**Background**

Orthopaedic workshops fit people who have lost a hand below the elbow. For small wearers they need a finished left forearm prosthesis with a microprocessor-controlled hand, which opens and closes on signals from the stump's muscles. The workshop scans the stump, orders the arm, fits it and services it. We expect 200 arms a year, each to its own scan.

**Goals**

- Pinch with at least 80 N between thumb and index finger on things up to 20 mm thick, and hold a payload of 3 kg in that pinch.
- Open at least 70 mm, and close from there within 1 s.
- Keep the grip when the power fails. The other hand must be able to free a full grip without power, with 40 N at most.
- Give way in a fall instead of breaking.
- Let the wearer set the hand to any direction about the forearm, to within 10 degrees.
- Be quiet enough for a classroom.
- Run 24 hours on a charge, at 7.2 V.

**Constraints**

- Reference wearer: stump 148 mm round, ending 105 mm from the elbow datum; 220 mm from datum to wrist and 330 mm to the fingertips, within 10 mm.
- Wrist at most 42 mm thick, palm at most 60 mm wide, whole arm at most 700 g.
- The hand attaches by the M12 x 1.5 thread that workshops use for hands.
- Loads: 220 N of pull or push along the arm, and a drop from 1 m.
- Environment: -40 to +40 °C, rain, sweat and lasting skin contact.
- The workshop must be able to replace the battery and the hand's outer covering.
- Cost to make: 3,500 euros at most, with electrodes and battery.

## Design

**How much drive fits in a small palm**

I start with the pinch, because it sizes everything in the hand. The fingertip pads work about 50 mm from their pivots. If one drive moves fingers and thumb, the knuckle shaft carries the index finger's moment plus the thumb's share. At a 20 mm gap the thumb turns 0.6 times as fast as the fingers, so the lever is 50.6 + 0.6 x 50.7 = 81 mm, and 80 N asks 6.5 N m.

A coreless motor of 16 x 24 mm fits across the root of the palm. It gives 15 mN m for a moment at 2.8 A, and runs at 12,000 rpm. With 60% efficiency, 6.5 N m needs a ratio of at least 720. The fingers swing 57 degrees, and closing in 1 s allows 1,260 at most. I choose 903:1. That gives 0.015 x 903 x 0.6 = 8.1 N m and 80 degrees per second.

A second motor for the thumb would let it move alone, but it brings a second reducer with hardened and ground parts. The cost aim decides for one motor. A steel link joins cranks of 8 mm on the index finger and 10.5 mm on the thumb. It crosses between the pivots, so the two jaws turn against each other. Near closing the thumb slows to 0.39 of the fingers' speed and the lever shrinks to 69 mm, so the pinch is strongest on thin things.

**Quiet at the fast end, locked at rest**

A belt takes the motor's speed down to 9,000 rpm. A toothed sun wheel with ten teeth would mesh there about 1,300 times a second and whine. The next stage is therefore smooth: a 1.9 mm sun drives three rollers in a 15.6 mm race, at 9.2:1. Each roller is a thin steel ring squeezed by 0.05 mm. At 3.2 N per micron it presses with 160 N, and the stalled drive needs 120 N. The spare 40 N is only 0.012 mm of wear, so the rollers are sorted by size. Sun, rollers and race are bearing steel, hardened and ground.

Slower stages can have teeth: planets at 6:1, then two pairs at 3.5:1 each. The small gears are hobbed and case-hardened. Planet carrier and ring gear stay in tempered steel.

The grip has to hold without current. A self-locking worm wastes at least half its torque. Even if everything else lost only a tenth, the same pinch would need a ratio of 8.1 / (0.015 x 0.45) = 1,200, and closing would take 0.95 s instead of 0.7 s. I use a wrap spring between friction stage and planets. The motor's side drags its tang and frees it, while the fingers' side pushes the tang and jams the coils in their bore. A full pinch of 100 N sends back 6.9 N m / 73.5 = 94 N mm, and the whole 8.1 N m would send 110. I estimate that the spring holds 195 at a friction of 0.08. The controller can then cut the current, which matters because the motor is rated for only 4.8 mN m continuously.

Race, spring and ring gear all sit in one drum, and a sprung rod keeps the drum from turning. Pushing the rod out of its notch lets the drum spin, and the fingers go slack with the gears still in mesh. Under a full pinch the drum carries 6.9 / 12.25 = 0.56 N m, which presses on the rod's collar with 67 N at a lever of 8.4 mm. Friction at collar and guide adds about 16 N to the spring's 11 N. With the whole 8.1 N m the push comes to about 30 N.

For falls, the spur wheel before the last pair sits on its hub by a tolerance ring that slips at 2.7 to 3.3 N m. That is 9.5 to 11.5 N m at the knuckle, above the stalled drive.

**Fingers, frame and skin**

All four fingers sit on one 6 mm hexagon shaft, and any one of them may meet the whole drive. Index, middle finger and thumb have 3 mm blades of 7075 aluminium. Ring and little finger have 2 mm blades of 42CrMo4. Printed nylon cores fill them out to finger shape.

Frame, bearing plate and gear cover are milled from 7075 and located by dowels, so the bores line up. At 200 a year, milling needs no tool that would have to pay for itself.

A closed silicone glove covers the hand, 1.4 mm thick on the palm and 1.2 mm on the fingers. The thumb stands over the index finger and would block the mould's opening, so its skin is moulded separately and bonded in. Hard nylon shells keep the glove off the gears and the board.

**A wrist with 14 mm to spare**

The battery ends at 164 mm and the wrist's collar begins at 178 mm. A powered wrist would need a motor and reducer in that gap, and its cost, so the wearer turns the hand with the other one. Six sprung balls drop into 24 holes, which gives steps of 15 degrees. With 21 N on each ball at a radius of 10 mm they hold 1.4 N m before friction. The payload hangs up to 39 mm off the axis and asks 1.1 N m at the worst angle.

Two thin ball bearings stand 17.5 mm apart. The payload bends the wrist with 3.5 N m, so they carry about 200 and 230 N. A through cable would need a stop against winding up. A coaxial plug with four rings carries supply, ground and two signals, and lets the wrist turn without end.

**Forearm round the stump**

Each arm has its own shape, so a mould would serve once. I print shell and inner socket in PA12 from the scan and paint them. Four M3 screws join them. The cup ends at 112 mm and the plug's body begins at 167 mm, so a 65 mm cell won't fit. Two 18350 cells side by side do, with their board, in 42 mm. Two bought electrodes sit in silicone holders in the cup's wall. Their leads and the supply lead run past the battery to keyed sockets on the plug.

**Putting together and taking apart**

Collar and charging port are bonded into the shell first. The battery is plugged up outside and screwed in from the rear, and then the socket goes in. The wrist unit follows from the front under a threaded lock ring. The hand is built up from its frame: motor and belt, drum, planets, bearing plate, spur gears, cover and fingers. Then come board, base, shells and glove. It screws onto the wrist while a bar through a plugged hole holds the spindle. For a new battery the workshop takes the electrodes and their holders out through the cup, pushes the pull-in tube back into it and takes out the socket's four screws, then the battery cradle's two.

**Check against the brief**

- Pinch: met by calculation. 8.1 N m / 81 mm is 100 N at a 20 mm gap, about 90 N after the link's friction. 80 N needs 53% efficiency, which is to be measured.
- Payload of 3 kg: met where friction reaches 29.4 / (2 x 90) = 0.16.
- Opening: met, 81 mm. Closing: met, 0.7 s at full motor speed and 0.9 s at the motor's rated load.
- Grip without power: to be tested. Release: about 30 N, to be tested.
- Giving way in a fall, and the 1 m drop: to be tested.
- Direction of the hand: met, within 7.5 degrees.
- Noise: to be tested.
- 24 hours: about 22 mA of standing current takes 0.53 of 1.2 Ah. At 1 A the rest gives some 3,400 strokes. To be tested.
- Wearer's lengths and stump: met, 220 and about 330 mm. Inside, the cup is about 148 mm round and ends at 109 mm, beyond the stump's 105.
- Wrist 38 mm over its ribs, palm about 54 mm, mass about 620 g by estimate: met.
- M12 x 1.5 thread: met.
- 220 N along the arm: on the axis 6 MPa in the stud's neck and 0.1 MPa in the collar's bond. At the pinch it also bends the wrist with 8.6 N m, for which stud and bearings are to be worked out; the printed screw seats are to be tested.
- Temperature: missed. The structure is meant for -40 °C, but cells and electrodes stop at about -15 °C. Before release both must be replaced by types rated for -40 °C, and the 24 hours worked out again with the new pack. The model still has the cells and electrodes that stop at about -15 °C.
- Rain, sweat and skin contact: to be tested. The turning gap at the wrist has no seal in the model yet and needs one.
- New battery and glove: met. The glove pulls off once the hand is unscrewed and the cuff ring is out.
- Cost: not costed. Before release all parts and work must be added up against 3,500 euros. One motor, a hand-turned wrist and no moulds for shell and socket serve it.

Some weak spots remain. The friction stage has little reserve for wear: a life run must show that 0.012 mm is enough, or the rollers need more squeeze. There is no position sensor, so the controller judges contact and end of travel from motor current. The four fingers move as one and don't wrap round odd shapes. Thumb and index tip are 1.2 mm out of line.

design.py (build123d, millimetres) builds the pieces and their assembly, and ends with product, the parts list, where each made piece names the folder of its shop programs. Its other words: bodies: what moves as one, the first standing still; joins: how the copies of a body hold; joints: a tree, each at 0 in the pose drawn; holds_by: the pair that keeps a setting, or hand, or load; stops: copies that meet at the end of a range; loops: pins that close a linkage; couples: gears, screws, belts and cables; followers: pushed along until they touch; springs: their two ends; cables: drawn only; order: each copy with the way it comes from, and how far; show: about six seconds of the product at work; stands: false if it is held, hung or bolted down; mounted: what a wall, door or bench holds; planet: wheels on a carrier; slings: cloth or cord fast to two bodies; yearly: how many are made in a year; spec: the ratings, loads, sizes and flows of such a product; drives: what moves each axis; tools: tool points with their payload. Part 1 of 3:

FILE: design.py
"""Microprocessor-controlled forearm prosthesis: a left below-elbow arm with a one-motor hand and a wrist turned by hand."""

from functools import cache
from math import acos, asin, atan2, cos, degrees, dist, exp, hypot, pi, radians, sin, sqrt, tan

from build123d import *


# The arm's frame: x from the brim datum to the fingertips, on the wrist's axis; the palm faces -y.
AXIS_HEIGHT = 52.1
WRIST_X = 220
KNUCKLE_LEAN = 35
ARM = Pos(0, 0, AXIS_HEIGHT)
# The hand's frame: u along the fingers, v toward the back of the hand, w along the knuckles toward the thumb.
HAND = Pos(WRIST_X, 0, 0) * Rot(0, KNUCKLE_LEAN, 0)

# Shell: rows of x, underside and top. Angles round the arm run from the top toward the palm's side.
SHELL_ROWS = [(-14, -24, 19), (-6, -24.5, 20.5), (-1, -25.5, 21.5), (6, -30.5, 22.5), (16, -36, 23), (28, -40, 23.5), (40, -40.5, 24), (55, -39.5, 25), (72, -38, 26.5), (89, -36, 26.5),
              (106, -33.5, 25.5), (123, -31, 24.5), (140, -28.5, 23), (157, -25.5, 21.5), (174, -23, 20.5), (191, -20.2, 19.4), (208.5, -18.7, 18.7)]
SHELL_END, SHELL_WALL = 208.5, 2.5
# Rows of x and how much wider than deep the shell is on each side, for the elbow and the electrodes
SHELL_WIDER = [(-14, 6), (5, 6), (42, 5.5), (72, 4), (106, 1.8), (140, 0.4), (174, 0), (SHELL_END, 0)]
SOCKET_ROLL = 30
# The shell's trim line (x, angle) and, across from each point, the socket's rim (x, angle, flare).
BRIM = [(43.5, 5, 34, 8, 3.2), (43, 32, 34, 32, 2.8), (41.5, 58, 32.5, 52, 2.2), (37.5, 77, 28, 66, 1.5), (29, 88, 19, 75, 1.2), (19, 92, 9, 81, 1), (10, 96, 0, 87, 1), (5, 105, -6.5, 98, 1), (4, 120, -10.5, 120, 1),
        (7.5, 141, -11.5, 145, 0.5), (13, 162, -11.5, 170, 0.3), (17, 185, -10, 192, 0.3), (18, 210, -8, 214, 0.3), (16, 238, -5.5, 240, 0.5), (10, 265, -4.5, 265, 1), (6, 290, -4, 290, 1), (7, 312, -1.5, 320, 1.5),
        (14, 323, 4, 341, 2.5), (24, 327, 13, 348, 2.8), (34, 332, 23, 351, 3), (41, 345, 31, 356, 3.4)]
# Inner socket: rows of x, centre height, half depth and half width of the stump's cup, which has a girth of 148 inside
CUP_ROWS = [(-14, -2.5, 21, 24), (4, -4, 23.3, 24.8), (16, -5.8, 26.3, 24.7), (26, -6.6, 28, 24.5), (50, -6.9, 28.3, 24.5), (60, -7, 27.2, 24.3), (75, -6.8, 24.8, 22.8), (86, -7, 22, 20.3), (95, -7.5, 18, 17)]
CUP_DOME, SOCKET_WALL, BRIM_GAP = 17, 3, 0.3

# Glove. Cuff and wrist ribs: x of each groove at top and underside, and how far it swings forward on the palm and the back.
CUFF_X, CUFF_R = 208.8, 18.7
WRIST_GROOVES = [(217.4, 0), (220.1, 0.6), (222.7, 1.4), (225, 3), (227.3, 5.2)]
WRIST_GROOVE_DEPTH, GLOVE_WALL, DIGIT_WALL = 0.7, 1.4, 1.2
# Palm, up to the webs between the fingers: rows of top (x, z), underside (x, z), palm y, back y, the edges' radius, how far the palm's side leads, and how square the heel is. Depths (y)
PALM_ROWS = [(227.3, 18.9, 227.3, -22.3, -19.2, 19, 18.9, 0, 0.25), (236, 19.1, 233, -25.9, -20.4, 19.2, 17, 0, 0.6), (246, 19.2, 240, -28.7, -20.8, 19.4, 14.4, 0, 0.7), (257, 19.2, 248, -30, -20.2, 19.5, 13.2, 0, 0.6),
             (269, 18.6, 256, -30.8, -18.5, 19.5, 13, 0, 0.3), (281, 16.5, 261, -32.5, -16.6, 19.1, 12, 0.5, 0.1), (290.5, 13.3, 264, -33.8, -14.8, 17, 10, 1.2, 0), (296.2, 9.4, 267.4, -35.1, -11, 13.8, 8.5, 1.2, 0),
             (299.9, 5.2, 270.2, -35.6, -4.8, 10.8, 7, 0.5, 0), (301.2, 0.6, 273.5, -34.4, 0.2, 6.2, 3.5, 0, 0)]
PALM_CROWN = 0.05
# Creases and pads of the palm: from (x, z), to (x, z), half width, depth.
PALM_CREASES = [(241, -14.5, 254, -15.5, 2.4, 0.6), (254, -15.5, 268, -11, 2.4, 0.8), (270, -6, 275, -3, 4.5, 0.7), (279, -10, 280, -14, 4, -0.8), (274, -20, 269, -29, 3.5, -0.6),
                (256, -19.5, 268, -15.5, 2.6, -0.4), (285.5, -4, 283.5, -15, 2.6, 0.5), (283.5, -15, 276.5, -23, 2.6, 0.5), (276.5, -23, 272, -31.5, 2.6, 0.5), (258, -28.5, 264, -28, 2.6, 0.5)]
# The thumb's bellows: the centres of its first and last groove, and its radius over the ribs at each.
BELLOWS_FROM, BELLOWS_TO, BELLOWS_R = Vector(251.5, -11, 3.2), Vector(271, -19.6, 11), (17, 11.2)
BELLOWS_RIBS, BELLOWS_DEPTH, BELLOWS_BLEND = 4, 1.3, 6
# The web between thumb and index finger, over the link
WEB_FROM, WEB_TO, WEB_R = Vector(270, -13, 10.2), Vector(284, -4.5, 5), 10

# Digits, in the hand's frame: rows of u, v, w, half width and half thickness. Depths (v)
FINGER_AXIS, THUMB_AXIS = (55, 4), (40, -21)
KNUCKLE_R, THUMB_BALL_R, THUMB_BALL_W = 9.5, 10.3, 40.3
DIGITS = {
    "index": [(*FINGER_AXIS, 42.8, 5.7, 7.8), (63, 3.4, 43.6, 5.9, 7.3), (72, 1.8, 44.7, 5.9, 6.8), (82, -2, 45, 5.8, 6.3), (92, -9, 43.2, 5.4, 5.6), (100.5, -18.5, 39.8, 5, 5)],
    "middle": [(*FINGER_AXIS, 30, 5.8, 7.8), (64, 3.6, 30.8, 6.1, 7.5), (75, 1.5, 31.7, 6.1, 6.9), (86, -2.6, 32, 6.1, 6.3), (96.8, -10.2, 29.8, 5.7, 5.6), (104.5, -19, 26.8, 5.3, 5)],
    "ring": [(*FINGER_AXIS, 17.4, 5.5, 7.6), (64, 3.3, 17.7, 5.8, 7.1), (75, 1.5, 18.4, 5.7, 6.4), (85, -2, 18.6, 5.4, 5.9), (96, -8.5, 17.9, 4.9, 5.2), (105, -17, 16.2, 4.7, 4.6)],
    "little": [(*FINGER_AXIS, 5.6, 5, 7), (62, 3, 5.3, 5.6, 6.8), (70, 1.5, 6, 5.5, 6), (78, -1, 7, 5.2, 5.4), (86, -5, 7.5, 4.8, 4.9), (92.5, -10, 7.4, 4.4, 4.4)],
    "thumb": [(*THUMB_AXIS, THUMB_BALL_W, 10.2, 10.2), (48, -27.8, 43.3, 8.6, 8.5), (56.5, -34, 45.2, 7.6, 7.4), (65.5, -39.2, 45.7, 6.9, 6.7), (75, -42.9, 44.6, 6, 5.9), (85, -44.5, 41, 5.2, 5)],
}
NAIL_HEIGHT, JOINT_CREASE = 0.35, 0.3
# Each digit's blade: its underside and top (w), the rows at which it bends and ends, its half depth there, and its holes.
BLADES = {"index": (42.5, 45.5, 2.2, 4, 3.4, 2.2, (2, 2, 2.5, 2, 2)), "middle": (30.6, 33.6, 1.9, 3.6, 3.3, 2.2, (2, 2, 2.5, 2, 2)), "thumb": (43, 46, 2.3, 4.3, 3.7, 2.2, (2, 2, 2.5, 2.5, 2)),
          "ring": (15.8, 17.8, 2.4, 4.3, 2.9, 1.9, ()), "little": (5, 7, 2.2, 4, 3.1, 1.8, ())}
# A nylon core is bonded on each blade and fills the glove out to the tip: the row at which it begins
CORE_ROWS, CORE_PLAY, CORE_SQUEEZE = {"index": 1.15, "middle": 1.05, "ring": 1.05, "little": 1.3, "thumb": 1}, 0.15, 0.05
# Each digit's hub: from and to (w), and its radius. One finger alone bears the stalled drive: the shortest hub then has 300 MPa on its flanks
HUBS = {"index": (38, 45.5, 5.5), "middle": (29.1, 33.6, 5.5), "ring": (11.4, 17.8, 5), "little": (5, 11.4, 5), "thumb": (38, 46, 6.5)}


def polar(r, angle, centre=(0, 0)):
    return centre[0] + r * cos(radians(angle)), centre[1] + r * sin(radians(angle))


# Fittings of the shell: x and angle.
SOCKET_SCREWS = [(52.5, 60), (52.5, 0), (30, 180), (30, 240)]
SOCKET_SCREW_LENGTHS, SOCKET_BOSS_D = (10, 6, 8, 10), 9
# The socket's nuts lie flush in its wall, keyed by their hexagon
NUT_FLATS, NUT_LENGTH, NUT_FLANGE = 5, 1.9, (9, 0.8)
PORT_AT, PORT_OVAL, PORT_BODY, PORT_SINK, PORT_PROUD, PORT_DEPTH = (84.5, 6), (20, 13), (17.5, 10), 0.8, 0.6, 4.5
CHARGER_X, CHARGER_D, SWITCH_X, SWITCH_D = -3.8, 6, 3.8, 6
KEY_D, KEY_PROUD, KEY_TRAVEL = 4.4, 0.7, 0.3
TUBE_AT, TUBE_SLOPE, TUBE_D, TUBE_BORE, TUBE_LENGTH = (118.5, 28), 58, 15, 12, 20
# The tube goes in from the cup, so that the donning sock pulls its flange onto a seat in the socket's boss; a flat keys it. The flange's diameter and height
TUBE_FLANGE, TUBE_PLAY = (17.6, 1.5), 0.15
# An O-ring seals it, and drops into a waist of the tube: the boss's diameter and height, the ring's bore and cord, its groove's diameter, start and end
TUBE_BOSS, TUBE_RING, TUBE_GROOVE, TUBE_WAIST = (21, 5.2), (14, 1.5), (16.8, 1.8, 4), 14.4
DIAL_HOLE_D, DIAL_PLUG_D = 4.2, 5.4
# Electrodes, 27 x 18 mm, on the cup's two sides, with their edges flush with its wall; distances from the cup's middle
ELECTRODE_X, ELECTRODE_SIZE, ELECTRODE_FACE, DIAL_X = 42, (27, 18, 9.5), 20.3, 5
ELECTRODE_LEAD, WINDOW_WALL = ELECTRODE_FACE + 7.6, (ELECTRODE_FACE + 1.3, ELECTRODE_FACE + 3.3)
WINDOW_SIZE, HOLDER_FLANGE, HOLDER_RIM = (29.4, 20.4, 5.2), (34, 23, 7), (32, 22.6, 6.3)
# A tab at each end of the holder lies in a slot of the electrode and brings it back: width, depth, height, and its middle behind the face.
# Two posts of the shell stop it after ELECTRODE_GIVE, with its contacts still 1.3 proud of the cup
HOLDER_TAB, ELECTRODE_GIVE, ELECTRODE_POSTS, POST_D = (10, 1.5, 2.2, 2.9), 0.4, (-10, 10), 4
# Battery of two 18350 cells, 18.4 x 35, side by side; behind them 6 for its board, with two keyed sockets. It lies in a cradle that is screwed to two lugs
BATTERY_X, BATTERY_SIZE, BATTERY_Z, BATTERY_PLAY, PAD_FITTED, PACK_SOCKET, LUG_X = 164.2, (37.8, 19.2, 42), -1.8, 0.6, 1.4, 12, 159
CRADLE_WALL, CRADLE_SKIRT, CRADLE_LEG, CRADLE_FOOT, CRADLE_SCREW, LUG_DEPTH = 1.6, 9, 10, 2.5, 15, 7.2

# Holes for pressed pins are cut under by PIN_PRESS, for bushes by BUSH_PRESS, seats of ball bearings by SEAT_PRESS. Pins go in until a flat anvil stops them, flush.
PIN_PRESS, BUSH_PRESS, SEAT_PRESS, LEAD_IN = 0.012, 0.02, 0.006, 0.4
# A shaft between two ball bearings is shorter over its shoulders than the room between them, and slides in one of them
END_PLAY = 0.15
# Turned pieces are written as: where they begin, their outside and their bore, each in steps of (diameter, up to).
# Wrist, along x
FINE_PITCH = 0.75
WRIST_THREAD, STUD_THREAD = (31, FINE_PITCH), (12, 1.5)
DETENTS, DETENT_R, DETENT_HOLE, BALL_D = 24, 10, 2.2, 3
BALLS = [polar(DETENT_R, angle) for angle in range(30, 360, 60)]
DETENT_FACE, DETENT_DEPTH, DETENT_POCKET, POCKET_D = 188.4, 1, 197.3, 3.2
DETENT_SPRING = {"wire": 0.6, "outer": 3, "active_coils": 7, "free_length": 8.3}
# A 3 mm tommy bar through shell, collar and insert holds the spindle while the fitter screws the hand on or off
TOMMY_X, TOMMY_D, TOMMY_FLOOR, TOMMY_ROOM = 193, 3.1, 7, 5.2
COLLAR = 178, [(33.2, 183), (32.2, 185), (33.2, 197), (32.2, 199), (33.2, SHELL_END)], [(25, 179.5), (30, 202), (31.3, 203.5), (31, SHELL_END)]
# A rib of the shell keys the collar by a notch, opposite the cross hole: width, depth, and the radius of its round end's centre.
COLLAR_NOTCH = 3, 1, 15.6
PLUG_HOLDER = 173.3, [(23.6, 179.5), (29.8, 181)], [(11, 175.3), (17.4, 181)]
# The bearings stand 17.5 apart, on both sides of the detent: a 6800 takes a push along the arm, a 6803 under the lock ring a pull.
WRIST_BEARINGS = (181, 186), (198.5, 203.5)
INSERT = 181, [(29.95, 203.5)], [(19 - SEAT_PRESS, WRIST_BEARINGS[0][1]), (16.6, DETENT_FACE), (24.8, WRIST_BEARINGS[1][0]), (26 - SEAT_PRESS, WRIST_BEARINGS[1][1])]
LOCK_RING = 203.5, [(31, 208.3)], [(22.4, 208.3)]
LOCK_RING_HOLES = 13.1, 2
SPINDLE = 181, [(9.99, WRIST_BEARINGS[0][1] + END_PLAY), (12.6, 188.8), (24.4, 198.1), (19.6, WRIST_BEARINGS[1][0]), (17.005, WRIST_BEARINGS[1][1]), (16.8, 209)], [(6, 196), (12.4, 198.5), (12, 209)]
# The hand's stud has the M12 x 1.5 thread of prosthetic hands.
BASE_FACE = 215
HAND_BASE = 198.6, [(12, 206.5), (9.8, 209), (32, 210.2), (30.8, 211.8), (32, BASE_FACE)], [(6, 199.4), (7, BASE_FACE)]
BASE_SCREWS, BASE_DOWEL, BASE_SEAT, BASE_SINK_D, CABLE_SLOT = [(6, 7.5), (-6, 7.5), (-10, -0.5)], (0, 8.2), 211.7, 4.8, (3, 3.5, 13)
CUFF_OUT_R, CUFF_SQUEEZE, CUFF_WEBS = 17.2, 0.2, [(210.4, 211.6, 16.5), (213, 214, 16.8)]
CUFF_RING = CUFF_X, [(2 * CUFF_R, 217.2)], [*(step for x0, x1, r in CUFF_WEBS for step in ((2 * CUFF_OUT_R, x0), (2 * r, x1))), (2 * CUFF_OUT_R, 217.2)]
# The coaxial plug floats in a grommet, and centres itself in the hand's socket.
GROMMET = 171.5, [(14.5, PLUG_HOLDER[0]), (11, PLUG_HOLDER[2][0][1]), (14.5, 177.1)], [(8, 177.1)]
PLUG_PIN_D, PLUG_BODY, PLUG_TIP, PLUG_SOCKETS, SOCKET_SPAN = 4.5, (13, 166.7), 206.5, (150, 270, 330), (HAND_BASE[2][0][1], 208.5)

# Grip drive, in the hand's frame
# The pads of thumb and index finger meet face to face at one end of the range, over their cores, and stand 81 apart at the other.
# They close at about 115 mm/s, and pinch with 100 N when shut and 90 N at a gap of 20, friction counted.
GRIP_RANGE = (-15.5, 41.5)
# Gears: module, teeth, shift.
SECTOR_GEAR, OUTPUT_GEAR, WHEEL_GEAR, SPUR_GEAR = (0.8, 35, -0.4), (0.8, 10, 0.4), (0.5, 42, -0.3), (0.5, 12, 0.3)
SUN_GEAR, PLANET_GEAR, RING_GEAR = (0.3, 10, 0.3), (0.3, 20, -0.3), (0.3, 50, -0.3)
BACKLASH, SECTOR_TEETH = 0.03, 7
PULLEY_TEETH, BELT_PITCH, BELT_CENTRES, BELT_W, BELT_BACK = (12, 16), 2, 17.95, (-9.4, -6.4), 0.6
OUTPUT_WAY, DRUM_WAY, MOTOR_WAY, RELEASE_WAY = 195, 192, 166, 48
OUTPUT_AXIS = polar(SECTOR_GEAR[0] * (SECTOR_GEAR[1] + OUTPUT_GEAR[1]) / 2, OUTPUT_WAY, FINGER_AXIS)
DRUM_AXIS = polar(WHEEL_GEAR[0] * (WHEEL_GEAR[1] + SPUR_GEAR[1]) / 2, DRUM_WAY, OUTPUT_AXIS)
MOTOR_AXIS = polar(BELT_CENTRES, MOTOR_WAY, DRUM_AXIS)
# The motor has the usual face of its size: a pilot of 6 and two M1.6, 3.5 deep, on a circle of 10. The screws' heads lie just under the frame's face.
MOTOR_D, MOTOR_W, MOTOR_PILOT, MOTOR_SCREW_R, MOTOR_TAP = 16, (-4.5, 19.5), 6, 5, 3.5
MOTOR_SCREW_HOLE, MOTOR_SINK_D, MOTOR_SCREW_UNDER = 1.8, 3.6, 0.2
SUN_D, RACE_D, ROLLER_PRELOAD, ROLLER_PIN_D, PLANET_PIN_D, DOWEL_D = 1.9, 15.6, 0.05, 2, 3, 2
ROLLER_ORBIT, PLANET_ORBIT, THIRDS = (SUN_D + RACE_D) / 4, SUN_GEAR[0] * (SUN_GEAR[1] + PLANET_GEAR[1]) / 2, (0, 120, 240)
ROLLER_PINS, PLANET_PINS = (ROLLER_ORBIT, ROLLER_PIN_D - PIN_PRESS), (PLANET_ORBIT, PLANET_PIN_D - PIN_PRESS)
INPUT_SHAFT = -9.6, [(3.005, -2.8), (3.8, -2.5), (SUN_D, 1.6)], []
# Each roller is a thin ring, and the spring of its own preload: squeezed by ROLLER_PRELOAD at 3.2 N a micron it presses with 160 N, at 1460 MPa on the sun and 600 in its wall.
# The stalled drive needs 120 N of that at the most, which leaves 0.012 for wear. The rollers are sorted by size, as in a bearing.
ROLLER, ROLLER_EDGE = (-2.4, [((RACE_D - SUN_D) / 2 + ROLLER_PRELOAD, 1.6)], [(5.6, 1.6)]), 0.1
# Its bush floats in it, and leaves it free to flex.
ROLLER_BUSH = -2.4, [(5.5, 1.6)], [(ROLLER_PIN_D + 0.1, 1.6)]
# The ring lines the drum: its one ground bore is the rollers' race and the backlock's seat. It is bonded, not pressed, so that it keeps its size.
FRICTION_RING, RACE_LEADS = (-2.6, [(17.27, 7.35)], [(RACE_D, 7.35)]), {RACE_D: 0.3}
# The backlock spring lies between the carrier's flange and the drum's shoulder. The flanks of a jaw through the carrier drive its tangs, and the hub's dog stands between them.
# Jaw and dog reach 0.45 and more past both ends of the spring; the pieces float by 0.3 in all.
ROLLER_CARRIER = 1.7, [(15.3, 2.3), (12.6, 7.75)], [(4.5, 7.75)]
BACKLOCK_WIRE, BACKLOCK_PITCH, BACKLOCK_W, BACKLOCK_PRELOAD = 0.7, 0.71, 2.4, 70
# Each tang has TANG_PLAY degrees to the dog and as many to the jaw, so that any gap from 28 to 60 works; 0.01 on bore or wire moves it 1.4. Springs are gauged in a ring to 44 +/- 8.
TANG_GAP, TANG_PLAY, TANG_R, TANG_BEND = 44, 8, 5, 1.05
# The hub's stem runs in the carrier's bore; its dog bears on a tang at DOG_REACH.
BACKLOCK_HUB = 1.8, [(13.2, 7.7), (5.8, 8.2), (4.975, 10.7)], [(0, 6.5), (2, 10.7)]
STEM_R, STEM_END, DOG_REACH, DOG_FILLET, JAW_THROAT = 2.2, 7.8, 6.3, 1.6, 3.8
# The drum's bearing stops on its flange: diameter and width.
DRUM, DRUM_BEARING_FLANGE = (-2.7, [(18.94, 17.9)], [(17.3, 7.35), (13.6, 8.8), (8 - SEAT_PRESS, 10.8), (17, 17.9)]), (9.2, 0.6)
DRUM_NOTCHES, NOTCH_FLOOR, NOTCH_D, RELEASE_R = 8, 15.8, 7.1, 11.5
SUN = 7.3, [(2.015, 10.7), (SUN_GEAR[0] * (SUN_GEAR[1] + 2 + 2 * SUN_GEAR[2]), 14.2)], []
PLANET = 11.2, [(PLANET_GEAR[0] * (PLANET_GEAR[1] + 2 + 2 * PLANET_GEAR[2]), 14.2)], [(PLANET_PIN_D + 0.03, 14.2)]
THRUST_WASHER = 10.8, 0.3, 16.8, 5.6
RING = 11.1, [(16.96, 14.3)], [(RING_GEAR[0] * (RING_GEAR[1] - 1.7), 14.3)]
# The carrier floats on a hexagon of the spur pinion, so that the planets share the load.
CARRIER_HEX = 3.4
CARRIER_LEADS = {CARRIER_HEX: 0.6}
PLANET_CARRIER = 14.5, [(14.8, 17.7)], [(CARRIER_HEX, 17.7)]
SPUR_PINION = 14.6, [(3.9, 17.9), (3.995, 22), (4.8, 22.3), (SPUR_GEAR[0] * (SPUR_GEAR[1] + 2 + 2 * SPUR_GEAR[2]), 26), (4.8, 26.4 - END_PLAY), (3.995, 29.4)], []
# The slip clutch: the wheel sits on its hub by a tolerance ring, whose waves (count, strip) are its spring. Each is tried to slip between 2.7 and 3.3 N m.
# That is 9.5 to 11.5 N m at the knuckle, over the stalled drive: a fall or a hard pull opens the hand without power, with under 320 MPa of shear in the finger shaft.
WHEEL_HEX, CLUTCH_D, CLUTCH_WAVES, CLUTCH_PRESS = 5.5, (14, 15), (18, 0.25), 0.02
CLUTCH_HUB = 22.2, [(16, 22.7), (CLUTCH_D[0], 26.2)], [(WHEEL_HEX, 26.2)]
WHEEL = 22.7, [(WHEEL_GEAR[0] * (WHEEL_GEAR[1] + 2 + 2 * WHEEL_GEAR[2]), 26.2)], [(CLUTCH_D[1], 26.2)]
CLUTCH_LEADS = {WHEEL_HEX: 0.5, **dict.fromkeys(CLUTCH_D, 0.3)}
OUTPUT_PINION = 18.1, [(4.97, 22.1), (6.4, 26.3), (OUTPUT_GEAR[0] * (OUTPUT_GEAR[1] + 2 + 2 * OUTPUT_GEAR[2]), 33.3), (6.4, 33.7), (4.97, 37.7)], []
SECTOR_W, SECTOR_HUB_D, SECTOR_RIM_R = (22.2, 26.6, *HUBS["middle"][:2]), 13, 8.2
# The finger shaft is 0.6 shorter than the hubs and sleeves on it, so that its two screws clamp them.
SHAFT_HEX, HEX_PLAY, SHAFT_W = 6, 0.05, (5, 44.9)
FINGER_SHAFT = SHAFT_W[0], [(SHAFT_HEX + 1, SHAFT_W[1])], []
SHAFT_WASHER = 0, [(8.6, 1.5)], [(3.2, 1.5)]
SLEEVE = 0, [(9.96, 4.4)], [(SHAFT_HEX, 4.4)]
SLEEVES_W = HUBS["ring"][1], HUBS["middle"][1]
# The cranks (radius, angle) make the thumb slow and strong near the pinch, and quick when wide open.
FINGER_CRANK, THUMB_CRANK, EYE_R, LINK_WAIST, PIN_D = (8, 255), (10.5, 105), 3.3, 2, 3
FINGER_PIN, THUMB_PIN = polar(*FINGER_CRANK, FINGER_AXIS), polar(*THUMB_CRANK, THUMB_AXIS)
# Each fork's pin and direction, and how far from the pivot its slot begins.
CRANKS = {"index": (FINGER_PIN, FINGER_CRANK[1], 4.4), "thumb": (THUMB_PIN, THUMB_CRANK[1], 5.8)}
FORK_W, SLOT_W, LINK_W = (HUBS["index"][0], 44), (39.6, 41.9), (39.75, 41.75)
LINK_EYE_D = PIN_D + 0.03
# An M4 screw draws the stud's shoulder onto the gear cover with 4.5 kN. The shoulder lifts at 7.8 N m; a full pinch tilts it with 2.5.
THUMB_BORE, STUD_SCREW = 9, (4, 8)
THUMB_STUD = 35.6, [(6.015, 37.8), (THUMB_BORE - 0.06, 39.7), (7.8, 41.9), (THUMB_BORE - 0.06, 45.6)], [(STUD_SCREW[0], 45.6)]
THUMB_KEEPER = 200, 40.8
# The stop pin stands in both the gear cover and the bearing plate.
STOP_R, STOP_LENGTH, STOP_LUG_R = 11.3, 18, 3
STOP_PIN = polar(STOP_R, 180 + 180 * SECTOR_TEETH / SECTOR_GEAR[1] + GRIP_RANGE[1] + 90 - degrees(acos(PIN_D / 2 / STOP_R)), FINGER_AXIS)
# The release's collar lies in a notch of the drum's rim. A push of 10 N lifts it out, or of 30 N under a full pinch; at rest its spring holds it in with 7.5 N.
RELEASE_AXIS, RELEASE_TRAVEL = polar(RELEASE_R, RELEASE_WAY, DRUM_AXIS), 2.2
RELEASE_ROD = -10, [(2.02, -6), (2.4, 16.1), (7, 17.9)], []
RELEASE_BUTTON = -10.7, [(6, -6)], [(2, -6)]
BUTTON_LEADS = {RELEASE_BUTTON[1][0][0]: 1.2}
RELEASE_SPRING = {"wire": 0.5, "outer": 3.6, "active_coils": 14, "free_length": 17}

# The frame's levels (w): belt side, drum wall, palm boss, shoulder round the motor, top. Then bearing plate and gear cover
FRAME_W, DRUM_FLOOR, FRAME_BACK, FOOT_U = (-6, -3.8, 2, 8, 18), -2.8, 10.3, -11
PLATE_W, COVER_W, BRIDGE_W = (18, 22), (22, 26.4, 28, 30.8), (33.8, 37.8)
FRAME_SCREWS, FRAME_DOWELS, SCREW_BOSS_R = [(18.5, 7.6), (14, -10.6), (31, -14.2)], [(23, 8.2), (26.3, -15.4)], 2.7
# Bores and pockets, as (diameter, up to).
MOTOR_POCKET, DRUM_POCKET = [(MOTOR_PILOT, MOTOR_W[0]), (MOTOR_D + 0.3, FRAME_W[-1])], [(5, DRUM_FLOOR - 2.5), (6 - SEAT_PRESS, DRUM_FLOOR), (19, FRAME_W[-1])]
RELEASE_POCKET, FRAME_WINDOW = [(4.5, 6), (2.5, RELEASE_ROD[1][1][1]), (NOTCH_D, FRAME_W[-1])], (polar(9.2, MOTOR_WAY, DRUM_AXIS), 9)
PLATE_SEAT, COVER_SEAT = [(6.8, PLATE_W[1] - 3), (8 - SEAT_PRESS, PLATE_W[1])], [(9, COVER_W[1]), (8 - SEAT_PRESS, COVER_W[1] + 3), (6.6, COVER_W[1] + 3.4)]
WHEEL_ROOM, PINION_ROOM, COVER_BOSS_D, COLLAR_ROOM = 22.6, 11.2, 11.4, (NOTCH_D + 0.2, PLATE_W[0] + RELEASE_TRAVEL + 0.3)
# The bushes are steel-backed and lined with PTFE, good for 60 MPa in slow swinging; they bear 27 at a full pinch. Like the pins they are pressed flush. Each one's place and seat.
BUSH_SEATS, BUSH_LENGTH = [(OUTPUT_AXIS, 7 - BUSH_PRESS), (FINGER_AXIS, 12 - BUSH_PRESS)], 4
STUD_SEAT = [(4.3, 35.4), (6, BRIDGE_W[1])]
# The dowels (m6) are a push fit in the frame, slide in the pieces on it, and are shut in.
DOWEL_SLIP_D, STOP_SLIP_D = DOWEL_D + 0.02, PIN_D + 0.02
FRAME_TAP, FOOT_TAP, SMALL_TAP, SHAFT_TAP, DOWEL_DEPTH, SCREW_HOLE = 8.5, 6.5, 5.3, 6.5, 4.6, 2.7
LUG_R, BOARD_SCREWS = 7.5, [(17, 2.2), (35.5, 13)]
BOARD_AT, BOARD_SIZE, BOARD_CORNER, BOARD_LIFT, SUPPLY_PLUG_W, MOTOR_PLUG_U = (24, 9), (30, 20, 1), 2, 0.3, 11.5, 24
# Under the glove, a belt guard and two shells keep it off the drive and the board
HARD_WALL, HARD_GAP, HARD_U, GUARD_END, PALM_SHELL_TOP, BELT_ROOM = 1.2, 0.2, (4, 54), (217.2, 39), 32.6, 0.5
# Their M2 x 5 screws: places on the frame's belt side and palm side; boss, counterbore and hole; each head's height over the frame.
GUARD_SCREWS, PALM_SCREWS = [polar(8.3, MOTOR_WAY, DRUM_AXIS), (19, 7)], [(12.5, 5), (19.5, 5)]
HARD_BOSS_D, HARD_SINK_D, HARD_HOLE, HARD_SEATS = 6, 4.3, 2.3, {"guard": 2.3, "palm": 1, "back": 2.3}
# A rib of each shell bears on the bearing plate's edge, and a notch of the palm shell clears the gear cover: from and to in u, v (the notch only) and w.
HARD_RIB, PALM_NOTCH = ((39.6, 50), (19.6, 21.6)), ((0, 22), (-40, 0), (22, 40))
# A second notch passes the head of the thumb stud's screw.
STUD_NOTCH = (THUMB_AXIS[0] - 4, THUMB_AXIS[0] + 4), (-40, 0), (31.2, 40)
# The release button stands in a dimple of the guard, under a pip of the glove: each one's radius and centre (w).
DIMPLE, PIP = (8.5, -15.5), (5.6, -6.9)
# The dimple takes a fingertip through the button's whole travel; its middle lies beside the button's, away from the belt
DIMPLE_AT = polar(2, RELEASE_WAY, RELEASE_AXIS)


def ease(t):
    t = min(max(t, 0), 1)
    return t * t * (3 - 2 * t)


def row_at(rows, key):
    """The row at key (its first column), on a smooth curve through all rows."""
    k = min(max(sum(r[0] <= key for r in rows) - 1, 0), len(rows) - 2)
    a, b, before, after = rows[k], rows[k + 1], rows[max(k - 1, 0)], rows[min(k + 2, len(rows) - 1)]
    h = b[0] - a[0]
    t = (key - a[0]) / h
    return [p + (q - p) * t * t * (3 - 2 * t) + h * t * (1 - t) * ((1 - t) * (q - o) / (b[0] - before[0]) - t * (r - p) / (after[0] - a[0])) for o, p, q, r in zip(before, a, b, after)][1:]


def counted(rows):
    return [(k, *row) for k, row in enumerate(rows)]


def hoop(points):
    return Wire([Edge.make_spline(points, periodic=True, parameters=list(range(len(points) + 1)))])


def skinned(*bands):
    """A solid whose skin is lofted through bands of hoops, each band beginning where the last ends; the two open ends are closed flat."""
    faces = [face for band in bands for face in Shell.make_loft([hoop(points) for points in band], ruled=len(band) == 2).faces()]
    first, last = hoop(bands[0][0]), hoop(bands[-1][-1])
    if dist(bands[0][0][0], bands[-1][-1][0]) > 1e-6:
        in_one_plane = abs(Plane(Face(first)).to_local_coords(Vector(bands[-1][-1][0])).Z) < 1e-6
        faces += [Face(first, [last])] if in_one_plane else [Face(first), Face(last)]
    return Solid(Shell(faces)).fix()


def rolled_edge(outer, inner, outer_before, inner_before, bulge=0.5):
    """The hoops of a round edge that joins the outside of a wall to its inside."""
    way = [(o - p + i - q).normalized() * (o - i).length * bulge for o, i, p, q in zip(outer, inner, outer_before, inner_before)]
    return [[(o + i) / 2 + (o - i) / 2 * cos(k * pi / 6) + w * sin(k * pi / 6) for o, i, w in zip(outer, inner, way)] for k in range(7)]


def shell_point(x, angle, inset=0.0):
    (z0, z1), (a0, a1) = row_at(SHELL_ROWS, x), row_at(SHELL_ROWS, x + 0.5)
    up = cos(radians(angle))
    slope = (a1 - z1) * (1 + up) - (a0 - z0) * (1 - up)
    r = (z1 - z0) / 2 - inset * hypot(1, slope)
    return Vector(x, -(r + row_at(SHELL_WIDER, x)[0]) * sin(radians(angle)), (z0 + z1) / 2 + r * up)


def shell_face(x, angle):
    """The plane that touches the shell there: its z points outward, its x along the arm."""
    along, around = shell_point(x + 0.5, angle) - shell_point(x - 0.5, angle), shell_point(x, angle + 1) - shell_point(x, angle - 1)
    normal = around.cross(along)
    return Plane(shell_point(x, angle), x_dir=normal.cross(around), z_dir=normal)


def cup_point(x, angle, inset=0.0):
    """Where the ray from the shell's middle at that angle meets the socket's cup."""
    middle, (z, deep, wide) = sum(row_at(SHELL_ROWS, x)) / 2, row_at(CUP_ROWS, x)
    start = [v / (size - inset) for v, size in zip(polar(middle - z, -SOCKET_ROLL), (deep, wide))]
    way = [v / (size - inset) for v, size in zip(polar(1, angle - SOCKET_ROLL), (deep, wide))]
    a, b, c = hypot(*way) ** 2, start[0] * way[0] + start[1] * way[1], hypot(*start) ** 2 - 1
    r = (sqrt(b * b - a * c) - b) / a
    return Vector(x, -r * sin(radians(angle)), middle + r * cos(radians(angle)))


def brim_line():
    """BRIM at three times as many points, beginning at the back of the elbow."""
    laps = counted([(x, a + turn, rim_x, rim_a + turn, flare) for turn in (0, 360) for x, a, rim_x, rim_a, flare in BRIM])
    return [row_at(laps, 12 + k / 3) for k in range(3 * len(BRIM))]


def from_trim(point, trim, to_x, inset, steps):
    """Hoops that run from a trim line to the round section at to_x."""
    even = [trim[0][1] + 360 * k / len(trim) for k in range(len(trim))]
    return [[point(x + (to_x - x) * k / steps, a + (b - a) * ease(k / steps), inset) for (x, a), b in zip(trim, even)] for k in range(steps + 1)], even


def off_trim(trim, by):
    """The trim line moved square to itself over the shell, toward the elbow."""
    out, per_degree = [], radians(30)
    for k, (x, a) in enumerate(trim):
        (x0, a0), (x1, a1) = trim[k - 1], trim[(k + 1) % len(trim)]
        dx, da = x1 - x0, ((a1 - a0 + 180) % 360 - 180) * per_degree
        out.append((x - by * da / hypot(dx, da), a + by * dx / hypot(dx, da) / per_degree))
    return out


@cache
def shell_wall():
    trim, join_x, sides = [row[:2] for row in brim_line()], 75, []
    for inset in (0, SHELL_WALL):
        rear, even = from_trim(shell_point, trim, join_x, inset, 12)
        sides.append((rear, [[shell_point(join_x + (SHELL_END - join_x) * k / 14, a, inset) for a in even] for k in range(15)]))
    (rear, front), (rear_in, front_in) = sides
    return skinned(front[::-1] + rear[-2::-1], [rear[0], rear_in[0]], rear_in + front_in[1:])


@cache
def shell_body(inset):
    """The shell's outer form from the electrodes to the wrist, as one solid."""
    return skinned([[shell_point(60 + (SHELL_END - 60) * k / 15, 210 + a, inset) for a in range(0, 360, 15)] for k in range(16)])


def domed(points, depth):
    tip = Vector(CUP_ROWS[-1][0], 0, CUP_ROWS[-1][1])
    return [[tip + (p - tip) * cos(radians(a)) + Vector(depth * sin(radians(a)), 0, 0) for p in points] for a in (18, 34, 48, 61, 73, 84)]


def cup_end(inset):
    """The closed end of the cup, as one solid."""
    hoops = [[cup_point(CUP_ROWS[-1][0] - back, 210 + a, inset) for a in range(0, 360, 15)] for back in (15, 10, 5, 0)]
    return skinned(hoops + domed(hoops[-1], CUP_DOME - inset))


@cache
def socket_wall():
    brim, last_x = brim_line(), CUP_ROWS[-1][0]
    trim = off_trim([row[:2] for row in brim], BRIM_GAP)

    def bead(t, inset):
        return [shell_point(x + (rim_x + 1.5 - x) * t, a + (rim_a - a) * t, inset - flare * t * t) for (x, a), (_, _, rim_x, rim_a, flare) in zip(trim, brim)]

    outside, _ = from_trim(cup_point, trim, last_x, 0, 14)
    inside, _ = from_trim(cup_point, trim, last_x, SOCKET_WALL, 14)
    collar = [bead(k / 4, 0) for k in range(5)]
    mouth = [[p + (q - p) * ease(k / 4) for p, q in zip(bead(1 - k / 4, SOCKET_WALL + 1.5 * k / 4), [cup_point(v.X, a + (rim_a - a) * (1 - k / 4), SOCKET_WALL) for v, (_, a), (_, _, _, rim_a, _) in zip(bead(1 - k / 4, 0), trim, brim)])] for k in range(5)]
    return skinned((outside + domed(outside[-1], CUP_DOME))[::-1], [outside[0], collar[0]], collar, rolled_edge(collar[-1], mouth[0], collar[-2], mouth[1]), mouth, inside + domed(inside[-1], CUP_DOME - SOCKET_WALL))


def bellows_radius(t):
    return BELLOWS_R[0] + (BELLOWS_R[1] - BELLOWS_R[0]) * max(t, 0) ** 1.3


def thenar_distance(p):
    """How far p lies outside the ball of the thumb, the smooth cone under the bellows."""
    axis = BELLOWS_TO - BELLOWS_FROM
    rel = [a - b for a, b in zip(p, BELLOWS_FROM)]
    s = sum(a * b for a, b in zip(rel, axis)) / axis.length
    t = min(max(s / axis.length, 0), 0.9)
    return hypot(sqrt(max(sum(a * a for a in rel) - s * s, 0)), 0.9 * (s - t * axis.length)) - bellows_radius(t) + 2 + 1.8 * t * t


def web_distance(p):
    way = WEB_TO - WEB_FROM
    t = min(max(sum((a - b) * c for a, b, c in zip(p, WEB_FROM, way)) / way.length ** 2, 0), 1)
    return dist(p, [a + t * b for a, b in zip(WEB_FROM, way)]) - WEB_R


def blended(a, b, width):
    return min(a, b) - max(width - abs(a - b), 0) ** 2 / (4 * width)


@cache
def bellows(inset):
    """The ribbed cone at the thumb's root; its inside is plain, so that the wall is thin between the ribs."""
    axis = BELLOWS_TO - BELLOWS_FROM
    steps = [k / (4 * BELLOWS_RIBS) for k in range(4 * BELLOWS_RIBS + 1)]
    ribs = [(bellows_radius(t) - (inset + BELLOWS_DEPTH if inset else BELLOWS_DEPTH * cos(pi * t * BELLOWS_RIBS) ** 2), t * axis.length) for t in steps]
    outline = [(ribs[0][0] - 5.5, -11 + 2 * inset), (ribs[0][0] - 1.8, -6.5 + inset), (ribs[0][0] - 0.1 - 0.3 * inset, -2.6), *ribs, (ribs[-1][0] - 0.9, axis.length + 2 - inset)]
    plane = Plane(BELLOWS_FROM, x_dir=axis.cross(Vector(0, 0.5, -1)).cross(axis), z_dir=Vector(0, 0.5, -1).cross(axis))
    with BuildPart() as cone:
        with BuildSketch(plane):
            with BuildLine():
                Spline(*outline)
                Polyline(outline[-1], (0, outline[-1][1]), (0, outline[0][1]), outline[0])
            make_face()
        revolve(axis=Axis(BELLOWS_FROM, axis))
    return cone.part


def crease_depth(x, z):
    total = []
    for x0, z0, x1, z1, width, depth in PALM_CREASES:
        t = min(max(((x - x0) * (x1 - x0) + (z - z0) * (z1 - z0)) / ((x1 - x0) ** 2 + (z1 - z0) ** 2), 0), 1)
        total.append(depth * exp(-(dist((x, z), (x0 + t * (x1 - x0), z0 + t * (z1 - z0))) / width) ** 2))
    return max(total) + min(total)


PALM_ANGLES = [-90 + a + 18 * sin(radians(a)) for a in range(0, 360, 6)]


def palm_hoop(station, inset):
    """The palm's section at that row, blended with the bellows. Its points begin on the back of the hand and lie closer on the palm."""
    x1, z1, x0, z0, palm, back, edge, lead, square = row_at(counted(PALM_ROWS), station)
    half, thick, swing = dist((x0, z0), (x1, z1)) / 2, (back - palm) / 2, WRIST_GROOVES[-1][1] * (1 - ease(station / 2.5))
    up, middle = ((x1 - x0) / half / 2, (z1 - z0) / half / 2), ((x0 + x1) / 2, (palm + back) / 2, (z0 + z1) / 2)
    eye = 0.3 * half * ease(station / 4), -4 * ease(station / 4) * (1 - ease((station - 4) / 3))

    def place(s, t):
        ahead = swing * (t / CUFF_R) ** 2 - lead * t / thick
        return middle[0] + s * up[0] + ahead * up[1], middle[1] + t, middle[2] + s * up[1] - ahead * up[0]

    def outside(s, t):
        p, deep = place(s, t), thick * (1 - PALM_CROWN * ease(station / 2) * (1 - ease((station - 4) / 3)) * (s / half) ** 2) - inset
        power = 2 + square * (s < 0)
        body = (max(abs(s) - half + edge, 0) ** power + abs(t * (edge - inset) / deep) ** power) ** (1 / power) - edge + inset
        thumb = thenar_distance(p) + inset + 6 * (1 - ease(station / 1.5))
        skin = blended(blended(body, web_distance(p) + inset + 6 * ease(station - 7), 2), thumb, BELLOWS_BLEND * (1 - 0.6 * ease((p[2] - 10) / 8)))
        return skin + (crease_depth(p[0], p[2]) * (1 - ease(station - 7)) if t < 0 else 0) + WRIST_GROOVE_DEPTH * (1 - ease(station / 0.6))

    points = []
    for angle in PALM_ANGLES:
        way, near, far = (cos(radians(angle)) * half / thick, -sin(radians(angle))), 0, 45
        for _ in range(18):
            r = (near + far) / 2
            near, far = (near, r) if outside(eye[0] + r * way[0], eye[1] + r * way[1]) > 0 else (r, far)
        points.append(Vector(place(eye[0] + r * way[0], eye[1] + r * way[1])))
    return points


def wrist_hoops(root, inset):
    """The ribs from the cuff to the palm's first section, root."""
    hoops, last = [], len(WRIST_GROOVES) - 1
    for k in range(6 * last):
        x, swing = row_at(counted(WRIST_GROOVES), k / 6)
        r, grown = CUFF_R - inset - WRIST_GROOVE_DEPTH * (1 - abs(sin(pi * k / 6))) + 0.3 * ease(k / 6), ease((k / 6 - last + 1.6) / 1.6)
        plain = [Vector(0, -r * sin(radians(a)), r * cos(radians(a))) for a in PALM_ANGLES]
        base = CUFF_R - inset - WRIST_GROOVE_DEPTH + 0.3
        points = [p + (Vector(0, q.Y, q.Z) - p * (base / r)) * grown for p, q in zip(plain, root)]
        hoops.append([p + Vector(x + swing * (p.Y / CUFF_R) ** 2, 0, 0) for p in points])
    return hoops + [root]


@cache
def palm_body(inset):
    """Wrist ribs and palm as one solid. With an inset it is the room inside, which runs out at the cuff and stops short of the webs."""
    last = len(PALM_ROWS) - 1
    palm = [palm_hoop(k / 4, inset) for k in range(4 * last - (1 if inset else -1))] if inset <= GLOVE_WALL else [palm_hoop(k / 4, inset) for k in range(4 * last - 6)]
    wrist = wrist_hoops(palm[0], inset)
    if not inset:
        return skinned(*(wrist[k:k + 7] for k in range(0, len(wrist) - 1, 6)), palm)
    return skinned([[p - Vector(1, 0, 0) for p in wrist[0]], *wrist[6::6]], palm)


def digit_plane(name, k):
    """The section's plane at row k: z along the digit, x along the knuckles."""
    rows = counted(DIGITS[name])
    way = Vector(row_at(rows, k + 0.01)[:3]) - Vector(row_at(rows, k - 0.01)[:3])
    return Plane(tuple(row_at(rows, k)[:3]), x_dir=way.cross(Vector(0, 0, 1)).cross(way), z_dir=way)


@cache
def digit_body(name, grow=0.0, start=0):
    """A digit from that row to its tip. Shrunk, it is the room in the glove or the core, and has no creases."""
    rows, hoops, last = counted(DIGITS[name]), [], len(DIGITS[name]) - 1

    def section(plane, wide, thick, ahead=0.0):
        return [plane.from_local_coords((wide * cos(t) * (1 + 0.1 * sin(t) ** 2), thick * sin(t) * (1 + 0.1 * cos(t) ** 2), ahead)) for t in (pi * (k / 8 + 0.25) for k in range(16))]

    for step in range(6 * last + 1):
        k = start + (last - start) * step / (6 * last)
        crease = JOINT_CREASE * sum(exp(-((k - joint) / 0.17) ** 2) for joint in (() if name == "thumb" or grow < 0 else (3, 4)))
        wide, thick = row_at(rows, k)[3:]
        hoops.append(section(digit_plane(name, k), wide + grow - crease, thick + grow - crease))
    tip = [section(digit_plane(name, last), (wide + grow) * cos(radians(a)), (thick + grow) * cos(radians(a)), (1.25 * wide + grow) * sin(radians(a))) for a in (16, 31, 45, 58, 71, 83)]
    ball = [section(digit_plane(name, 0), *[(rows[0][4] + grow) * cos(radians(a))] * 2, -(THUMB_BALL_R + grow) * sin(radians(a))) for a in range(84, 0, -12)]
    return skinned((ball if name == "thumb" and not start else []) + hoops + tip)


@cache
def digit_form(name):
    """A digit's outer form: its three segments and its nail."""
    end, back = digit_plane(name, len(DIGITS[name]) - 1.15), 1 if name == "thumb" else -1
    with BuildPart() as nail:
        with BuildSketch(Plane(end.origin, x_dir=end.z_dir, z_dir=end.y_dir * back)):
            RectangleRounded(9, 1.35 * DIGITS[name][-1][3], 2.8)
        extrude(amount=8)
        add(digit_body(name, NAIL_HEIGHT), mode=Mode.INTERSECT)
    with BuildPart() as form:
        add(digit_body(name))
        add(nail.part)
    return form.part


def profile(start, outside, bore, edge=0.2, leads=None):
    """Half the section of a turned piece, as (radius, z), with its outer corners chamfered; leads gives some diameters a chamfer of their own."""
    def stairs(steps):
        return [point for (d, z1), z0 in zip(steps, [start] + [z for _, z in steps]) for point in ((d / 2, z0), (d / 2, z1))]

    corners, points = stairs(outside) + stairs(bore or [(0, outside[-1][1])])[::-1], []
    for before, here, after in zip(corners[-1:] + corners, corners, corners[1:] + corners[:1]):
        convex = (here[0] - before[0]) * (after[1] - here[1]) > (here[1] - before[1]) * (after[0] - here[0])
        shortest = min(dist(before, here), dist(here, after))
        size = min(leads[2 * here[0]], shortest - 0.25) if 2 * here[0] in (leads or {}) else min(edge, shortest / 2, shortest - 0.25)
        if convex and here[0] > 0 and size > 0.09:
            points += [tuple(h + (e - h) * size / dist(here, end) for h, e in zip(here, end)) for end in (before, after)]
        else:
            points.append(here)
    return [p for p, q in zip(points, points[1:] + points[:1]) if dist(p, q) > 1e-6]


def revolved(points):
    with BuildPart() as piece:
        with BuildSketch(Plane.XZ):
            Polygon(*points, align=None)
        revolve(axis=Axis.Z)
    return piece.part


def turned(start, outside, bore, edge=0.2, leads=None):
    return revolved(profile(start, outside, bore, edge, leads))


def tangent_way(a, b):
    """The outward direction of the straight from circle a to circle b, each (x, y, radius)."""
    return degrees(atan2(b[1] - a[1], b[0] - a[0]) - acos((a[2] - b[2]) / dist(a[:2], b[:2])))


def wrapped(*circles):
    """The outline that runs anticlockwise round circles (x, y, radius); a negative radius is a hollow corner."""
    pairs = list(zip(circles, circles[1:] + circles[:1]))
    leave = [tangent_way(a, b) for a, b in pairs]
    edges = []
    for (a, b), out, onward in zip(pairs, leave, leave[1:] + leave[:1]):
        turn = (onward - out) % 360 - 360 * (b[2] < 0)
        edges.append(Edge.make_line(polar(a[2], out, a), polar(b[2], out, b)))
        edges.append(Edge.make_three_point_arc(*(polar(b[2], out + turn * k / 2, b) for k in range(3))))
    return Face(Wire(edges))


def merged(first, second, radius=1.6):
    """One outline round two faces, rounded for the cutter where they cross."""
    both, corners = (first + second).clean().face(), first.vertices() + second.vertices()
    return both.fillet_2d(radius, [v for v in both.vertices() if min(v.distance_to(corner) for corner in corners) > 0.01])


def disc(centre, d):
    return Face(Wire([Edge.make_circle(d / 2, Plane((*centre, 0)))]))


def prism(face, low, high):
    return Solid.extrude(Pos(0, 0, low) * face, (0, 0, high - low))


def rod(centre, d, low, high):
    return Solid.make_cylinder(d / 2, high - low, Plane((*centre, low)))


def lead_ins(mouths, up):
    """The chamfers at the mouths (centre, diameter, level) of bores that open upward (1) or downward (-1)."""
    return [Solid.make_cone(d / 2 + LEAD_IN, d / 2 - 0.1, LEAD_IN + 0.1, Plane((*at, level), z_dir=(0, 0, -up))) for at, d, level in mouths]


def fan(centre, radius, first, last):
    ends = [polar(radius, first + (last - first) * k / 2, centre) for k in range(3)]
    return Face(Wire([Edge.make_line(centre, ends[0]), Edge.make_three_point_arc(*ends), Edge.make_line(ends[2], centre)]))


def hexagon(flats):
    return Face(Wire.make_polygon([polar(flats / sqrt(3), a) for a in range(0, 360, 60)]))


def tip_radius(module, count, shift):
    return module * (count / 2 + 1 + shift)

def teeth(module, count, shift, inner=False):
    """Involute teeth of 20 degrees, the first on x. With inner: the opening of a ring gear."""
    pitch, pressure = module * count / 2, radians(20)
    base, tip, root = pitch * cos(pressure), pitch + module * ((1.25 if inner else 1) + shift), pitch - module * (0.85 if inner else 1.25 - shift)

    def half(r):
        roll = acos(min(base / r, 1))
        return degrees((pi / 2 + 2 * shift * tan(pressure) + (BACKLASH if inner else -BACKLASH) / module) / count + tan(pressure) - pressure - tan(roll) + roll)

    foot = root + (0 if inner else 0.15 * module)
    low, edges = max(base, foot), []
    flank = [low, low + 0.45 * (tip - low), tip]
    for middle in (360 * k / count for k in range(count)):
        edges += [Edge.make_three_point_arc(*(polar(r, middle + side * half(r)) for r in flank)) for side in (-1, 1)]
        edges += [Edge.make_line(polar(foot, middle + side * half(low)), polar(low, middle + side * half(low))) for side in (-1, 1) if low > foot]
        edges.append(Edge.make_three_point_arc(*(polar(tip, middle + side * half(tip)) for side in (-1, 0, 1))))
        edges.append(Edge.make_three_point_arc(*(polar(r, middle + a) for r, a in ((foot, half(low)), (root, 180 / count), (foot, 360 / count - half(low))))))
    return Face(Wire(edges))


def meshed(phase, gear, way, other):
    """The angle of the first tooth of the other gear, which stands in direction way from this one."""
    return way + 180 + 180 / other[1] - (phase - way) * gear[1] / other[1]


# Where things stand, in the frame of the arm, the hand or a turned piece.
ALONG = Plane.YZ.location
BATTERY = Pos(0, 0, BATTERY_Z) * Rot(SOCKET_ROLL, 0, 0) * ALONG
PORT = shell_face(*PORT_AT)
TUBE = Plane(shell_face(*TUBE_AT).location * Rot(0, 90 - TUBE_SLOPE, 0))
ELECTRODES = [Plane((ELECTRODE_X, 0, row_at(CUP_ROWS, ELECTRODE_X)[0]), x_dir=(1, 0, 0), z_dir=(0, *polar(1, SOCKET_ROLL + 90 + side))) for side in (90, -90)]
DIALS = [shell_face(ELECTRODE_X + DIAL_X, SOCKET_ROLL + side) for side in (92, -86)]
TOMMY = Plane((0, 0, TOMMY_X), x_dir=(0, 0, 1), z_dir=(1, 0, 0))
WRIST_PLUG = Plane((TOMMY_X, shell_point(TOMMY_X, 270).Y, 0), x_dir=(1, 0, 0), z_dir=(0, 1, 0))
FOOT = Plane(HAND.inverse() * Pos(BASE_FACE, 0, 0) * ALONG)
BOARD_FACE = Plane.XZ.offset(-FRAME_BACK)
BOARD = Plane((BOARD_AT[0], FRAME_BACK + BOARD_LIFT, BOARD_AT[1]), x_dir=(1, 0, 0), z_dir=(0, 1, 0))


def screw_site(x, angle):
    """A socket screw's plane on the shell, square to the cup, and the depth at which it meets the cup."""
    head = shell_point(x, angle)
    turn = min((angle + k / 10 for k in range(-150, 151)), key=lambda a: (cup_point(x, a) - head).length)
    foot = min((cup_point(x + k / 20, turn) for k in range(-20, 21)), key=lambda p: (p - head).length)
    return Plane(head, x_dir=(1, 0, 0), z_dir=head - foot), (head - foot).length


SCREW_SITES = [screw_site(*at) for at in SOCKET_SCREWS]
# Each head lies so deep that the screw's tip ends just inside its nut.
SCREW_SINKS = [depth + NUT_LENGTH + NUT_FLANGE[1] - length + 0.1 for (_, depth), length in zip(SCREW_SITES, SOCKET_SCREW_LENGTHS)]


def collar_notch(grow, low):
    width, depth, centre = COLLAR_NOTCH
    with BuildPart() as notch:
        with BuildSketch(Plane.XY.offset(low)):
            SlotCenterPoint((-centre - 0.5, 0), (-centre, 0), width + 2 * grow)
        extrude(amount=COLLAR[0] + depth + grow - low)
    return notch.part


def electrode_case():
    length, width, thick = ELECTRODE_SIZE
    with BuildPart() as case:
        with BuildSketch(Plane.XY.offset(ELECTRODE_FACE)):
            RectangleRounded(length, width, 4)
        extrude(amount=thick)
        chamfer(case.edges().group_by(Axis.Z)[-1], 1.2)
    return case.part


def electrode_post(plane, x):
    """A post from behind an electrode into the middle of the shell's wall."""
    wall = [plane.to_local_coords(shell_point(ELECTRODE_X + x, angle, SHELL_WALL / 2)) for angle in range(360)]
    foot = min((p for p in wall if p.Z > 0), key=lambda p: abs(p.Y))
    return plane * rod((x, 0), POST_D, ELECTRODE_FACE + ELECTRODE_SIZE[2] + ELECTRODE_GIVE, foot.Z)


def battery_room(grow=0.0):
    with BuildSketch() as room:
        SlotOverall(*(size + BATTERY_PLAY + 2 * grow for size in BATTERY_SIZE[:2]))
    return room.face()


def tube_flange(play, low):
    """The flange with its flat, from low up to its seat."""
    with BuildPart() as flange:
        add(rod((0, 0), TUBE_FLANGE[0] + 2 * play, low, -TUBE_LENGTH))
        split(bisect_by=Plane.YZ.offset(TUBE_D / 2 + 0.1 + play), keep=Keep.BOTTOM)
    return flange.part


def make_shell():
    collar_d, collar_x = COLLAR[1][0][0] + 0.2, COLLAR[0]
    with BuildPart() as inside:
        add(ALONG * rod((0, 0), 46, collar_x - 2, SHELL_END))
        with BuildSketch(Plane(BATTERY).offset(LUG_X)):
            with Locations((0, CRADLE_SCREW), (0, -CRADLE_SCREW)):
                RectangleRounded(CRADLE_LEG, 18, 2)
        extrude(amount=LUG_DEPTH)
        add(BATTERY * prism(battery_room(), LUG_X, BATTERY_X), mode=Mode.SUBTRACT)
        add(shell_body(1), mode=Mode.INTERSECT)
    with BuildPart() as shell:
        add(shell_wall())
        add(inside.part)
        add(ALONG * turned(collar_x - 3, [(collar_d - 3.4, collar_x), (collar_d, SHELL_END + 1)], [], 0), mode=Mode.SUBTRACT)
        add([ALONG * cone for cone in lead_ins([((0, 0), collar_d, SHELL_END)], 1)], mode=Mode.SUBTRACT)
        add(ALONG * collar_notch(-0.15, collar_x - 1))
        add([BATTERY * Pos(0, side * CRADLE_SCREW) * turned(LUG_X, [(4, LUG_X + 4.5), (3.2, LUG_X + LUG_DEPTH)], [], 0) for side in (1, -1)], mode=Mode.SUBTRACT)
        add([plane.offset(ELECTRODE_GIVE) * electrode_case() for plane in ELECTRODES], mode=Mode.SUBTRACT)
        add([electrode_post(plane, x) for plane in ELECTRODES for x in ELECTRODE_POSTS])
        for (plane, depth), sink in zip(SCREW_SITES, SCREW_SINKS):
            add(plane * rod((0, 0), SOCKET_BOSS_D, 0.1 - depth, -2))
            add(plane * turned(-depth, [(3.3, -sink), (6, 2)], [], 0), mode=Mode.SUBTRACT)
        add([plane * rod((0, 0), DIAL_HOLE_D, -4, 1) for plane in (*DIALS, WRIST_PLUG)], mode=Mode.SUBTRACT)
        add(TUBE * rod((0, 0), TUBE_D + 2 * TUBE_PLAY, -12, 8), mode=Mode.SUBTRACT)
        with BuildSketch(PORT.offset(-PORT_SINK)):
            Ellipse(PORT_OVAL[0] / 2 + 0.15, PORT_OVAL[1] / 2 + 0.15)
        extrude(amount=2, mode=Mode.SUBTRACT)
        with BuildSketch(PORT):
            Ellipse(PORT_BODY[0] / 2 + 0.15, PORT_BODY[1] / 2 + 0.15)
        extrude(amount=-PORT_DEPTH, mode=Mode.SUBTRACT)
    return shell.part


def make_inner_socket():
    (boss_d, boss_height), (groove_d, *groove) = TUBE_BOSS, TUBE_GROOVE
    with BuildPart() as boss:
        add(TUBE * rod((0, 0), boss_d, -TUBE_LENGTH - 8, boss_height - TUBE_LENGTH))
        add(cup_end(SOCKET_WALL / 2), mode=Mode.SUBTRACT)
    with BuildPart() as socket:
        add(socket_wall())
        add(boss.part)
        bore = [(TUBE_D + 2 * TUBE_PLAY, groove[0] - TUBE_LENGTH), (groove_d, groove[1] - TUBE_LENGTH), (TUBE_D + 2 * TUBE_PLAY, 0)]
        add(TUBE * turned(-TUBE_LENGTH, bore, [], 0), mode=Mode.SUBTRACT)
        add(TUBE * tube_flange(TUBE_PLAY, -TUBE_LENGTH - 14), mode=Mode.SUBTRACT)
        for plane, depth in SCREW_SITES:
            add(plane * rod((0, 0), NUT_FLANGE[0] + 0.4, -depth - 5.5, -depth - NUT_LENGTH - 0.1), mode=Mode.SUBTRACT)
            add(plane * prism(hexagon(NUT_FLATS + 0.2), -depth - 4, 1 - depth), mode=Mode.SUBTRACT)
        for plane in ELECTRODES:
            with BuildSketch(plane.offset(WINDOW_WALL[0])):
                RectangleRounded(HOLDER_FLANGE[0] + 2.6, HOLDER_FLANGE[1] + 2.2, HOLDER_FLANGE[2] + 1)
            extrude(amount=WINDOW_WALL[1] - WINDOW_WALL[0])
            for (length, width, corner), start, amount in ((HOLDER_FLANGE, WINDOW_WALL[0], -4), (HOLDER_RIM, WINDOW_WALL[1], 4)):
                with BuildSketch(plane.offset(start)):
                    RectangleRounded(length + 0.6, width + 0.6, corner + 0.3)
                extrude(amount=amount, mode=Mode.SUBTRACT)
            with BuildSketch(plane.offset(WINDOW_WALL[0])):
                RectangleRounded(*WINDOW_SIZE)
            extrude(amount=4, mode=Mode.SUBTRACT)
    return socket.part


def make_pull_in_tube():
    foot, waist = -TUBE_LENGTH - TUBE_FLANGE[1], [z - TUBE_LENGTH for z in TUBE_GROOVE[1:]]
    with BuildPart() as tube:
        add(turned(foot, [(TUBE_D, waist[0]), (TUBE_WAIST, waist[1]), (TUBE_D, 10)], [], 0))
        add(tube_flange(0, foot))
        add(rod((0, 0), TUBE_BORE, foot, 10), mode=Mode.SUBTRACT)
        fillet(tube.faces().sort_by(Axis.Z)[0].inner_wires()[0].edges(), 1)
        add(TUBE.location.inverse() * shell_body(-0.15), mode=Mode.INTERSECT)
    return tube.part
